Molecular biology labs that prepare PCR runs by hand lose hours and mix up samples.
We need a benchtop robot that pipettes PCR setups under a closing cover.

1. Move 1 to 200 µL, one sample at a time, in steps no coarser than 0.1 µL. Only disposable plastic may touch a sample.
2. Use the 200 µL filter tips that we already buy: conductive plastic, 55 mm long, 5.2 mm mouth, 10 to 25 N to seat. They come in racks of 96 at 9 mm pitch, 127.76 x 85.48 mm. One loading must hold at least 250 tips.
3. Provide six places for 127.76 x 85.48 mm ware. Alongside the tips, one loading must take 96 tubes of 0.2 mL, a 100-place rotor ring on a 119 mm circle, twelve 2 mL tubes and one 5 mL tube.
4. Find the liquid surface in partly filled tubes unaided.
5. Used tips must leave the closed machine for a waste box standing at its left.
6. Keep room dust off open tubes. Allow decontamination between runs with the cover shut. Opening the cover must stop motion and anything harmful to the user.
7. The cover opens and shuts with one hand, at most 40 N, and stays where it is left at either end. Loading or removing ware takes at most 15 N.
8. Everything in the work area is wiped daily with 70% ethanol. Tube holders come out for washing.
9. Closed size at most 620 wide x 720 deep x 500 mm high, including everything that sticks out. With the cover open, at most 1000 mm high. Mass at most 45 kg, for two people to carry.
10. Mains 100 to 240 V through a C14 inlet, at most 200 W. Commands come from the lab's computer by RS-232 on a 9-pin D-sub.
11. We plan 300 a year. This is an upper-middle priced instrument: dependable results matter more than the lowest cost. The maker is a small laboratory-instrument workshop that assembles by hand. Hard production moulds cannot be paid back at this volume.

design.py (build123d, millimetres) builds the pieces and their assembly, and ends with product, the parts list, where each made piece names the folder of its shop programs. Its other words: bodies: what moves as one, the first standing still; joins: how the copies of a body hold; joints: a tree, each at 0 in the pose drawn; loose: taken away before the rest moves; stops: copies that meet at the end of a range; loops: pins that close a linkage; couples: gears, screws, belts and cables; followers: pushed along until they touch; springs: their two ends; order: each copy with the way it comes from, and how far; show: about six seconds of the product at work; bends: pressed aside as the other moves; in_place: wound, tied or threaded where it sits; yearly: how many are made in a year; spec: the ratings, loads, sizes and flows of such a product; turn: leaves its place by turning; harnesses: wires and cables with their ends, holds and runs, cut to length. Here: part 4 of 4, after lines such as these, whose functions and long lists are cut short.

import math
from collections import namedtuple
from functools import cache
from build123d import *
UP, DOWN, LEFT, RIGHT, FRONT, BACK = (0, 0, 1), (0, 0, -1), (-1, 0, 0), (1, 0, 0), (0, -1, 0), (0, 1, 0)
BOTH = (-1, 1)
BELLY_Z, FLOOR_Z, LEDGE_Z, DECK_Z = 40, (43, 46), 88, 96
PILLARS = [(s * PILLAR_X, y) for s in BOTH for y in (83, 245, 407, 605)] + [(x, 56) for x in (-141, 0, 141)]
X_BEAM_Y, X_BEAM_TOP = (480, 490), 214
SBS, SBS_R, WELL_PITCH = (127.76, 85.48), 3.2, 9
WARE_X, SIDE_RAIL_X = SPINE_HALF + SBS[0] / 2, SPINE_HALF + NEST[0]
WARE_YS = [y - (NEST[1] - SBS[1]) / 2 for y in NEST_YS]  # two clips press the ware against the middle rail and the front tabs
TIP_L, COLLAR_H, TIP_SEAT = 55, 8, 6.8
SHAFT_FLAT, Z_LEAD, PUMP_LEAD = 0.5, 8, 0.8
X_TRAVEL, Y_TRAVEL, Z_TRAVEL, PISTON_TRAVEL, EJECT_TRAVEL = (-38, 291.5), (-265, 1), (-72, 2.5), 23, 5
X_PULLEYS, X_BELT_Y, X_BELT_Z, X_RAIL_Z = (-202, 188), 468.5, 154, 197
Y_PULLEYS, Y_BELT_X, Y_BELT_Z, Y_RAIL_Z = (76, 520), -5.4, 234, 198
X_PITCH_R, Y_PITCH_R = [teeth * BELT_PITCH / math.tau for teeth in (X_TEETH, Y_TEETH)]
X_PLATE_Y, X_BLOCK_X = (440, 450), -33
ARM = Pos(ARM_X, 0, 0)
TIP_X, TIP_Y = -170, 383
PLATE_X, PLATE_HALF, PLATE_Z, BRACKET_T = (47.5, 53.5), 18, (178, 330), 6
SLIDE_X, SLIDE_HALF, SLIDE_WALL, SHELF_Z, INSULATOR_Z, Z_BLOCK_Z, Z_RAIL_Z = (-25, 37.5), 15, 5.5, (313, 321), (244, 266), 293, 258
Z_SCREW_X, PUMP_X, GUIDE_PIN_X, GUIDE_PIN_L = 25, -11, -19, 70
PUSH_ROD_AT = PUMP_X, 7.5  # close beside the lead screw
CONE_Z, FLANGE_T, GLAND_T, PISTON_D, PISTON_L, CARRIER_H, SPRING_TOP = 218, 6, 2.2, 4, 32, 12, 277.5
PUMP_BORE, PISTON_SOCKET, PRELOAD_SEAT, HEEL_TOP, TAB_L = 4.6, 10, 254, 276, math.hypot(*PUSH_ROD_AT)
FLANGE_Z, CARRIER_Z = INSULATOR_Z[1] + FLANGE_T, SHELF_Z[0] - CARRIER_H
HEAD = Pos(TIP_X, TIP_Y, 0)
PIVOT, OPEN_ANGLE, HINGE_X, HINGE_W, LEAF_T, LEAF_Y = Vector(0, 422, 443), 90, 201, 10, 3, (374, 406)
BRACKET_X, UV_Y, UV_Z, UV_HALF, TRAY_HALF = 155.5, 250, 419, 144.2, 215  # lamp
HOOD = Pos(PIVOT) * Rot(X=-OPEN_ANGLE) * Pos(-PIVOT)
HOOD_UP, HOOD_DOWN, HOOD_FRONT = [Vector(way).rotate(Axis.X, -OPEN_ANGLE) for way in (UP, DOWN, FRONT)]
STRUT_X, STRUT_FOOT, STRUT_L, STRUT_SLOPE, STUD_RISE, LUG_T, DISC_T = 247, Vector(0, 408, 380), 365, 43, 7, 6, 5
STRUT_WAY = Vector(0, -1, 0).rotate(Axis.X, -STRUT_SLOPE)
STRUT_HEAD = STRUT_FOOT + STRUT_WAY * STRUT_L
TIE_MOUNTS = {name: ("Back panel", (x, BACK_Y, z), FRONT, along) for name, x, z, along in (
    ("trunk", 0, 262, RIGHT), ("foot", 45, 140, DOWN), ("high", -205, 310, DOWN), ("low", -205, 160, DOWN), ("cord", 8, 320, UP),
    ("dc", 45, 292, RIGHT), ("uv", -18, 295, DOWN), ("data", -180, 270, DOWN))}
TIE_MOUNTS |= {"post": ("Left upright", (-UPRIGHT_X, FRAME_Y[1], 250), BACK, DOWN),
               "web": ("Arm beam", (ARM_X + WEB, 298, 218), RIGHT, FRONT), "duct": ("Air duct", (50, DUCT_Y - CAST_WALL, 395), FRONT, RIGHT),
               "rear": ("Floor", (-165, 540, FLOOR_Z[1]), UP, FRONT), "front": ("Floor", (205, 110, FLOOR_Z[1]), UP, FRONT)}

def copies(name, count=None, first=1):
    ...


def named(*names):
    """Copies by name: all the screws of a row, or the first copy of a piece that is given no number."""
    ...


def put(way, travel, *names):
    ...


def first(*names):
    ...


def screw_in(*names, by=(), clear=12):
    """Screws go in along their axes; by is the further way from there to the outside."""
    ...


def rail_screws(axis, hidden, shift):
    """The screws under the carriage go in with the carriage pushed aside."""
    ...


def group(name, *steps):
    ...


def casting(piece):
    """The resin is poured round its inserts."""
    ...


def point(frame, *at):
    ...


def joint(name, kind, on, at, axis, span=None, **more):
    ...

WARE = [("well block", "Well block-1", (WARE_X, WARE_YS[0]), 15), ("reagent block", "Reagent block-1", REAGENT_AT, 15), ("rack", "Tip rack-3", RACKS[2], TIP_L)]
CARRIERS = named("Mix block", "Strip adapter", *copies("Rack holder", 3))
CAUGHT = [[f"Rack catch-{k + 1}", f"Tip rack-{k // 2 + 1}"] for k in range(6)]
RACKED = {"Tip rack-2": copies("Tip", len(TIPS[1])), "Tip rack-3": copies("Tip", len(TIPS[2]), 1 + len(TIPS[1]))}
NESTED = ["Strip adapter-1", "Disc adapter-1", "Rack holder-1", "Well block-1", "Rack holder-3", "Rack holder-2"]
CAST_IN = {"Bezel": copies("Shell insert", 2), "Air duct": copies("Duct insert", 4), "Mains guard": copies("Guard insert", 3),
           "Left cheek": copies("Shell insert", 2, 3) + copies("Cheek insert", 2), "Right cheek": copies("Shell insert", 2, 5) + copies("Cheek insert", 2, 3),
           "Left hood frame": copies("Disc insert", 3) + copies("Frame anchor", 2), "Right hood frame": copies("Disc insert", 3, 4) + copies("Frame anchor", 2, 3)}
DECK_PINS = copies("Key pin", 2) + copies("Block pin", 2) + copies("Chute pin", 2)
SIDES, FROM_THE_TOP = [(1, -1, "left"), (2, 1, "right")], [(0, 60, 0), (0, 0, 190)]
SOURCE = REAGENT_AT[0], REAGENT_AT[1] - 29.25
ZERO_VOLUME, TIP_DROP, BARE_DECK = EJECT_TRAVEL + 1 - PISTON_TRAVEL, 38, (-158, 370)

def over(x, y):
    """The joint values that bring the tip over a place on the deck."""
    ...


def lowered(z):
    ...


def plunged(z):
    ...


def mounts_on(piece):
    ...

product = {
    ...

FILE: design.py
    "bodies": {
        "frame": ["Deck-1"],
        "x motor": named("X motor shaft", "X pulley", "Set screw-1"),
        "x idler": named("X idler"),
        "arm": named("X carriage", "X plate", "X belt jaw", "Belt clamp-1", "Arm beam", *copies("Arm dowel", 2), "Arm cover", "Arm end cap", "Arm knob", "Cable saddle-1", "Y rail", "Y motor", "Y idler axle",
                     "Y belt", "Cable clip", "Cable clip screw", *mounts_on("Arm beam"), "Home sensor-2", "Sensor nut-2", "X block screw", "Arm screw", "X jaw screw", "X clamp screw", "Y rail screw", "Y motor screw", "Y stop screw",
                     "End cap screw", "Arm cover screw", "Arm saddle screw"),
        "y motor": named("Y motor shaft", "Y pulley", "Set screw-2"),
        "y idler": named("Y idler"),
        "head": named("Y carriage", "Head plate", "Y belt jaw", "Belt clamp-2", "Z motor bracket", "Cable bridge", "Cable saddle-2", "Head cover", "Z rail", "Z motor",
                      "Home sensor-3", "Sensor nut-3", "Y block screw", "Y jaw screw", "Y clamp screw", "Z rail screw", "Z stop screw", "Bracket screw", "Z motor screw",
                      "Bridge screw", "Head saddle screw", "Head front screw", "Head side screw"),
        "z motor": named("Z lead screw"),
        "pipette": named("Z carriage", "Z slide", "Z lead nut", "Insulator block", "Cylinder", "Piston seal", "Gland", "Guide pin", "Pump motor", "Ejector spring", "Level board",
                         "Piston spring", "Gland washer", *copies("Spacer", 3), "Z block screw", "Z nut screw", "Pump motor screw", "Insulator screw", "Gland screw", "Level board screw"),
        "pump motor": named("Pump lead screw"),
        "piston": named("Piston nut", "Piston", "Home magnet"),
        "ejector": named("Ejector sleeve", "Push rod", "Sleeve nut", *copies("Spring nut", 2)),
        "tip": ["Mounted tip-1"],
        "hood": named("Hood shell", "Hood pane", "Handle", "Left hood frame", "Right hood frame", "Hood magnet", "Hood bar", "Lamp tray", "UV tube", "Ball stud-3", "Ball stud-4", "Cord clip",
                      *[copy for name in ("Hinge plate", "Hinge arm", "Lamp bracket", "Lampholder", "Strut disc", "Hood bumper") for copy in copies(name, 2)], *copies("Washer", 15),
                      *copies("Disc insert", 6), *copies("Frame anchor", 4), *copies("Anchor screw", 4),
                      "Hinge screw", "Lamp bracket screw", "Tray screw", "Lampholder screw", "Disc screw"),
        **{f"{side} strut": [f"Gas spring tube-{k}"] for k, _, side in SIDES},
        **{f"{side} rod": [f"Gas spring rod-{k}"] for k, _, side in SIDES},
        **{body: [copy, *RACKED.get(copy, [])] for body, copy, _, _ in WARE},
    },

    "joins": [
        *[[*named(a, b), "glue"] for a, b in (
            ("Sill strip", "Sill"), ("Status LED", "Bezel"), ("Hood switch", "Bezel"), ("Home magnet", "Piston nut"), ("Hood magnet", "Right hood frame"),
            ("Hood pane", "Hood shell"), ("Handle", "Hood pane"), ("Left hood frame", "Hood shell"), ("Right hood frame", "Hood shell"), ("Hood bar", "Hood shell"),
            ("Left hood frame", "Hood bar"), ("Right hood frame", "Hood bar"), ("Strut surround-1", "Wall panel"), ("Strut surround-2", "Wall panel"),
            ("Hood bumper-1", "Left hood frame"), ("Hood bumper-2", "Right hood frame"), ("Duct gasket", "Air duct"), ("Filter gasket", "HEPA filter"),
            ("Piston", "Piston nut"))],
        *[[f"{piece}-1", insert, "overmould"] for piece, cast_in in CAST_IN.items() for insert in cast_in],
        *[[f"Tie mount-{k}", *named(mount[0]), "glue"] for k, mount in enumerate(TIE_MOUNTS.values(), 1)],
        *[[copy, "Back panel-1", "press"] for copy in copies("Earth stud", 3) + copies("Clinch nut", 2) + copies("Standoff", 6)],
        *[[copy, "Deck-1", "press"] for copy in DECK_PINS],
        *[[copy, "Disc adapter-1", "press"] for copy in ("Key pin-3", "Block pin-3")],
        *[[copy, "Arm beam-1", "press"] for copy in copies("Arm dowel", 2)],
        *[[copy, "Hinge bar-1", "press"] for copy in copies("Hinge pin", 2)],
        *[[f"Hinge arm-{k}", f"Hinge plate-{k}", "weld"] for k in (1, 2)],
        *[["UV tube-1", f"Lampholder-{k}", "clamp"] for k in (1, 2)],
        *[[copy, "Deck-1", "rests"] for copy in named(*CARRIERS, "Disc adapter", "Tip chute")],
        *[["Round block-1", copy, "rests"] for copy in named("Disc adapter", "Strip adapter")], ["HEPA filter-1", "Air duct-1", "rests"],
        *[[rack, catch, "snap"] for catch, rack in CAUGHT[:4]],
        ["Guide pin-1", "Z slide-1", "press"], ["Mains inlet-1", "Back panel-1", "snap"],
    ],
    "joints": [
        joint("x", "slide", "frame", point(ARM, X_BLOCK_X, X_BEAM_Y[0], X_RAIL_Z), RIGHT, X_TRAVEL, moves="arm"),
        joint("y", "slide", "arm", point(ARM, 0, TIP_Y, Y_RAIL_Z), BACK, Y_TRAVEL, moves="head"),
        joint("z", "slide", "head", point(HEAD, PLATE_X[0], 0, Z_BLOCK_Z), UP, Z_TRAVEL, moves="pipette"),
        joint("piston", "slide", "pipette", point(HEAD, 0, 0, CARRIER_Z), UP, (-PISTON_TRAVEL, 0)),
        joint("ejector", "slide", "pipette", point(HEAD, *PUSH_ROD_AT, INSULATOR_Z[0]), UP, (-EJECT_TRAVEL, 0)),
        joint("tip", "slide", "pipette", point(HEAD, 0, 0, CONE_Z), DOWN, (0, TIP_DROP), comes_out=True, holds_by=["Mounted tip-1", "Cylinder-1"]),
        joint("x motor", "hinge", "frame", (X_PULLEYS[0], X_BELT_Y, X_BELT_Z), BACK, [math.degrees(v / X_PITCH_R) for v in X_TRAVEL]),
        joint("x idler", "hinge", "frame", (X_PULLEYS[1], X_BELT_Y, X_BELT_Z), BACK),
        joint("y motor", "hinge", "arm", point(ARM, Y_BELT_X, Y_PULLEYS[1], Y_BELT_Z), LEFT, [math.degrees(v / Y_PITCH_R) for v in Y_TRAVEL]),
        joint("y idler", "hinge", "arm", point(ARM, Y_BELT_X, Y_PULLEYS[0], Y_BELT_Z), LEFT),
        joint("z motor", "hinge", "head", point(HEAD, Z_SCREW_X, 0, PLATE_Z[1]), UP, [-v * 360 / Z_LEAD for v in Z_TRAVEL[::-1]], after=over(*BARE_DECK)),
        joint("pump motor", "hinge", "pipette", point(HEAD, PUMP_X, 0, SHELF_Z[1]), UP, (0, PISTON_TRAVEL * 360 / PUMP_LEAD), after={"tip": EJECT_TRAVEL - 1}),
        joint("hood", "hinge", "frame", PIVOT, RIGHT, (0, OPEN_ANGLE), holds_by=["Gas spring rod-1", "Gas spring tube-1"]),
        *[joint(f"{side} strut", "hinge", "frame", STRUT_FOOT + (s * STRUT_X, 0, 0), RIGHT) for _, s, side in SIDES],
        *[joint(f"{side} rod", "slide", f"{side} strut", STRUT_HEAD + (s * STRUT_X, 0, 0), STRUT_WAY, (-150, 0)) for _, s, side in SIDES],
        *[joint(body, "slide", "frame", (x, y, DECK_Z), UP, (0, lift), **{"comes_out" if copy in RACKED else "loose": True}) for body, copy, (x, y), lift in WARE],
    ],
    "loops": [{"between": [f"{side} rod", "hood"], "at": STRUT_HEAD + (s * STRUT_X, 0, 0), "axis": RIGHT, "type": "ball"} for _, s, side in SIDES],
    "stops": [{"joint": name, "at": at, "between": named(a, b)} for name, at, a, b in (
        ("x", X_TRAVEL[0], "X plate", "Buffer-1"), ("x", X_TRAVEL[1], "X plate", "Buffer-2"),
        ("y", Y_TRAVEL[0], "Y carriage", "Arm end cap"), ("y", Y_TRAVEL[1], "Y carriage", "Y stop screw"),
        ("z", Z_TRAVEL[0], "Z carriage", "Z stop screw"), ("z", Z_TRAVEL[1], "Z nut screw-1", "Z motor bracket"),
        ("piston", -PISTON_TRAVEL, "Piston nut", "Gland screw-1"), ("piston", 0, "Piston nut", "Z slide"), ("ejector", 0, "Ejector sleeve", "Insulator block"),
        ("hood", 0, "Gas spring rod", "Gas spring tube"), ("hood", OPEN_ANGLE, "Hood bumper", "Bezel"))],
    "couples": [
        *[{"follows": f"{a.lower()} idler", "drive": f"{a.lower()} motor", "between": named(f"{a} idler", f"{a} pulley"), "belt": f"{a} belt-1"} for a in "XY"],
        *[{"follows": a.lower(), "drive": f"{a.lower()} motor", "ratio": math.radians(r), "between": named(f"{a} belt jaw", f"{a} pulley"), "belt": f"{a} belt-1"}
          for a, r in (("X", X_PITCH_R), ("Y", Y_PITCH_R))],
        {"follows": "z", "drive": "z motor", "ratio": -Z_LEAD / 360, "starts": 4, "between": named("Z lead nut", "Z lead screw")},
        {"follows": "piston", "drive": "pump motor", "ratio": -PUMP_LEAD / 360, "between": named("Piston nut", "Pump lead screw")},
    ],
    "followers": [{"joint": "ejector", "between": named("Push rod", "Piston nut"), "toward": 1}],
    "springs": [{"copy": "Ejector spring-1", "from": ["pipette", point(HEAD, *PUSH_ROD_AT, INSULATOR_Z[1])], "to": ["ejector", point(HEAD, *PUSH_ROD_AT, SPRING_TOP)]},
                {"copy": "Piston spring-1", "from": ["pipette", point(HEAD, GUIDE_PIN_X, 0, PRELOAD_SEAT)], "to": ["piston", point(HEAD, GUIDE_PIN_X, 0, CARRIER_Z)]}],
    "bends": [[f"Nest clip-{k}", ware] for k, ware in enumerate(2 * NESTED, 1)] + CAUGHT,
    "order": [
        first("Deck"), put(UP, 20, *DECK_PINS), put(UP, 20, "Middle rail"),
        *[step for k in range(1, 7) for step in (
            group(f"post {k}", first(f"Clip post-{k}"), put(FRONT, 20, f"Nest clip-{k + 6}"), put(FRONT, 20, f"Clip screw-{k + 6}")), put(UP, 20, f"@post {k}"))],
        *[step for k, s, side in SIDES for step in (
            group(f"{side} rail", first(f"Side rail-{k}"), put((-s, 0, 0), 20, *copies("Nest clip", 3, 3 * k - 2)), put((-s, 0, 0), 20, *copies("Clip screw", 3, 3 * k - 2))),
            put(UP, 20, f"@{side} rail"))],
        *screw_in("Rail screw", "Post screw"), put(DOWN, 20, *copies("Pillar", len(PILLARS))), *screw_in("Deck screw"),
        group("tower", first("Sill"), put(UP, 20, "Left upright", "Right upright"), *screw_in("Upright screw"), put(FRONT, 10, "Sill strip"),
              put(RIGHT, 15, "Buffer-1"), put(LEFT, 15, "Buffer-2"), put(BACK, 10, *mounts_on("Left upright"))),
        put(UP, 30, "@tower"), *screw_in("Sill screw"), put(BACK, 160, "X beam"), *screw_in("Beam screw"), put(BACK, 25, "Home sensor-1"), put(BACK, 15, "Sensor nut-1"),
        put(BACK, 40, "X motor", "X motor shaft"), put(BACK, 30, "Idler plate"), *screw_in("X motor screw", "Idler plate screw"),
        put(FRONT, 80, "X pulley", "X idler"), put(RIGHT, 15, "Set screw-1"), put(FRONT, 40, "X idler axle"), {"put": ["X belt-1"], "in_place": "wound"},
        put(FRONT, 80, "X belt jaw"), put(FRONT, 80, "Belt clamp-1"), *screw_in("X clamp screw"),
        put(UP, 60, "X rail", "X carriage"), *rail_screws("X", [2, 3], (180, 0, 0)),
        group("arm", first("Arm beam"), put(BACK, 20, *copies("Arm dowel", 2)), {"put": ["X plate-1"], "path": [(0, 10, 0), (-40, 0, 0)]}, *screw_in("Arm screw"),
              put(RIGHT, 35, "Home sensor-2", *mounts_on("Arm beam")), put(RIGHT, 25, "Sensor nut-2"),
              put(LEFT, 100, "Y rail", "Y carriage"), *rail_screws("Y", [7, 8, 9], (0, -160, 0)), put(RIGHT, 40, "Y motor", "Y motor shaft"), *screw_in("Y motor screw"),
              put(LEFT, 30, "Y pulley", "Y idler"), put(UP, 25, "Set screw-2"), put(LEFT, 30, "Y idler axle"), {"put": ["Y belt-1"], "in_place": "wound"}),
        {"put": ["@arm"], "path": [[0, -5, 0], [0, 0, 120], [0, -600, 0]]}, *screw_in("X block screw", by=[(-30, 0, 0), (0, -450, 0)]), *screw_in("X jaw screw", "Y stop screw"),
        group("head", first("Head plate"), put(RIGHT, 20, "Y belt jaw", "Cable bridge", "Home sensor-3"), put(RIGHT, 50, "Sensor nut-3"), *screw_in("Y jaw screw", "Bridge screw"),
              put(LEFT, 20, "Z rail", "Z carriage"), *rail_screws("Z", [4, 5, 6], (0, 0, -60)), *screw_in("Z stop screw")),
        put(LEFT, 100, "@head"), *screw_in("Y block screw"), put(UP, 30, "Belt clamp-2"), *screw_in("Y clamp screw"),
        group("pump", first("Insulator block"), put(UP, 60, "Cylinder"), put(UP, 10, "Piston seal"), put(UP, 10, "Gland"), put(UP, 10, "Gland washer"), *screw_in("Gland screw"),
              put(UP, 30, "Ejector spring", "Piston spring"), put(DOWN, 30, "Ejector sleeve"), put(UP, 50, "Push rod"), put(UP, 10, "Spring nut-1"), put(UP, 10, "Spring nut-2"),
              put(DOWN, 25, "Sleeve nut")),
        group("plunger", first("Piston nut"), put(DOWN, 15, "Piston"), put(FRONT, 10, "Home magnet")),
        put(LEFT, 30, "Z slide"), *screw_in("Z block screw"), put(UP, 60, "Pump motor", "Pump lead screw"), *screw_in("Pump motor screw"),
        put(DOWN, 45, "@plunger"), put(DOWN, 50, "Guide pin"), put(DOWN, 60, "@pump"), *screw_in("Insulator screw"),
        put(UP, 45, "Z lead nut"), *screw_in("Z nut screw"),
        group("z drive", first("Z motor bracket"), put(UP, 110, "Z motor", "Z lead screw"), *screw_in("Z motor screw")),
        put(UP, 125, "@z drive"), *screw_in("Bracket screw"), put(FRONT, 20, *copies("Spacer", 3)), put(FRONT, 30, "Level board"), *screw_in("Level board screw"),
        put(FRONT, 400, "Arm cover"), *screw_in("Arm cover screw"), put(UP, 20, "Arm knob"), put(FRONT, 40, "Arm end cap"), *screw_in("End cap screw"),
        group("duct", *casting("Air duct"), put(FRONT, 10, "Duct gasket", *mounts_on("Air duct"))), group("guard", *casting("Mains guard")),
        group("back", first("Back panel"), put(DOWN, 10, *copies("Clinch nut", 2)), put(BACK, 20, *copies("Earth stud", 3), *copies("Standoff", 6)),
              put(BACK, 40, "Mains inlet", "Serial socket"), put(BACK, 20, *copies("Screwlock", 2)), put(FRONT, 70, *copies("Screwlock nut", 2), *copies("Earth washer", 3)),
              put(FRONT, 70, "Power supply", "Ballast", "Main board", "Fan", *mounts_on("Back panel")),
              *screw_in("Supply screw", "Ballast screw", "Board screw", "Fan screw"), put(FRONT, 70, *copies("Fan nut", 2), *copies("Earth nut", 3)),
              put(FRONT, 80, "@duct"), put(FRONT, 220, "@guard"), *screw_in("Duct screw", "Guard screw")),
        put(BACK, 220, "@back"), *screw_in("Back screw"),
        group("filter", first("HEPA filter"), put(FRONT, 10, "Filter gasket")), put(UP, 130, "@filter"),
        put(UP, 15, "Earth washer-4"), put(BACK, 15, "Earth washer-5"), *screw_in("Deck earth screw", "Frame earth screw"),
        put(RIGHT, 30, *copies("Cable saddle", 2)), put(UP, 30, *copies("Cable clip", 2)), *screw_in("Cable clip screw", "Deck clip screw", "Arm saddle screw", "Head saddle screw"),
        group("floor", first("Floor"), put(DOWN, 20, *copies("Foot", 4)), put(UP, 15, *copies("Foot nut", 4), *mounts_on("Floor"))), put(DOWN, 30, "@floor"), *screw_in("Floor screw"),
        group("bezel", *casting("Bezel"), put(BACK, 60, "Status LED", "Hood switch")), put(FRONT, 70, "@bezel"),
        group("wall", first("Wall panel"), put(FRONT, 15, "Cord grommet")),
        put(UP, 200, "@wall"), put(FRONT, 15, *copies("Panel washer", 4)), *screw_in("Wall screw"), put(UP, 40, "Hinge bar"), *screw_in("Hinge bar screw"),
        put(FRONT, 90, "Head cover"), *screw_in("Head front screw", "Head side screw"),
        group("lamp", first("Lamp tray"), put(HOOD_UP, 20, *copies("Lamp bracket", 2)), put(HOOD_DOWN, 40, *copies("Lampholder", 2)),
              put(HOOD_DOWN, 40, "Tray screw"), put(HOOD_UP, 20, "Lampholder screw"), put(HOOD_DOWN, 40, "UV tube") | {"turn": {"at": point(HOOD, 0, UV_Y, UV_Z), "axis": RIGHT, "angle": 90}}),
        *[group(f"{side} hinge", first(f"Hinge plate-{k}"), put(HOOD_DOWN, 30, f"Hinge arm-{k}")) for k, _, side in SIDES],
        *[group(f"{side} {piece}", *casting(f"{side.title()} {piece}")) for _, _, side in SIDES for piece in ("hood frame", "cheek")],
        group("hood", first("Hood bar"), put(LEFT, 50, "@left hood frame"), put(RIGHT, 50, "@right hood frame"),
              put(HOOD_DOWN, 20, "Hood magnet", *copies("Anchor screw", 4), *copies("Hood bumper", 2)),
              put(HOOD_UP, 380, "Hood shell"), put(HOOD_FRONT, 20, "Hood pane"), put(HOOD_DOWN, 120, "Handle"),
              put(HOOD_DOWN, 380, "@left hinge"), put(HOOD_DOWN, 380, "@right hinge"), put(HOOD_DOWN, 380, "@lamp"),
              put(HOOD_DOWN, 30, "Cord clip", *copies("Washer", 15)), put(HOOD_DOWN, 30, "Hinge screw", "Lamp bracket screw")),
        put(UP, 60, "@hood"), put(LEFT, 70, "Hinge pin-1"), put(RIGHT, 70, "Hinge pin-2"),
        *[step for k, s, side in SIDES for step in (
            group(f"{side} stay", first(f"Gas spring tube-{k}", f"Gas spring rod-{k}", f"Ball stud-{k}", f"Ball stud-{k + 2}"),
                  put((-s, 0, 0), 20, f"Strut lug-{k}"), put((s, 0, 0), 20, f"Strut disc-{k}"), put(BACK, 70, f"Strut surround-{k}")),
            put(FRONT, 450, f"@{side} stay"))],
        *screw_in("Lug screw", by=FROM_THE_TOP), *screw_in("Disc screw", by=[(0, -200, 0)], clear=30), put(LEFT, 60, "@left cheek"), put(RIGHT, 60, "@right cheek"),
        *screw_in("Cheek screw", by=FROM_THE_TOP), *screw_in("Shell screw"),
        put(BACK, 230, "Top cover"), put(UP, 10, *copies("Panel washer", 4, 5)), *screw_in("Top screw"),
        {"put": ["Tip chute-1"], "path": [(0, 0, 9), (-120, 0, 0)]},
        group("adapter", first("Disc adapter"), put(UP, 20, "Key pin-3", "Block pin-3")),
        *[group(f"holder {k}", first(f"Rack holder-{k}"), *[put((s, 0, 0), 20, *names) for n, s in zip((2 * k - 1, 2 * k), BOTH)
                                                             for names in ([f"Rack catch-{n}"], copies("Catch screw", 2, 2 * n - 1))]) for k in (1, 2, 3)],
        *[{"put": named(ware), "path": [(0, 0, 12), (0, -400, 0)]} for ware in ("@holder 1", "@holder 2", "@holder 3", "@adapter", "Strip adapter", "Mix block")],
        put(UP, 12, "Tip rack-1", "Round block", *[copy for _, copy, _, _ in WARE if copy not in RACKED]), *[put(UP, TIP_L, copy, *tips) for copy, tips in RACKED.items()],
        {"put": ["Mounted tip-1"], "path": [(0, 0, -TIP_DROP), (0, -400, 0)]},
    ],
    "show": [{"light": True, "seconds": 0.2}, *[{"move": move, "seconds": seconds} for move, seconds in (
        (over(*SOURCE) | plunged(ZERO_VOLUME), 0.7), (lowered(64), 0.4), (plunged(-9), 0.2), (lowered(0), 0.4),
        (over(WARE_X + 4.5 * WELL_PITCH, WARE_YS[0] + WELL_PITCH / 2), 0.8), (lowered(66), 0.4), (plunged(ZERO_VOLUME), 0.2), (lowered(0), 0.4),
        (over(TIP_X, TIP_Y), 0.8), (over(TIP_X + X_TRAVEL[0] + 2, TIP_Y), 0.2), (plunged(-PISTON_TRAVEL) | {"tip": EJECT_TRAVEL - 1}, 0.2), ({"tip": TIP_DROP}, 0.1),
        ({"hood": OPEN_ANGLE}, 1))]],
}
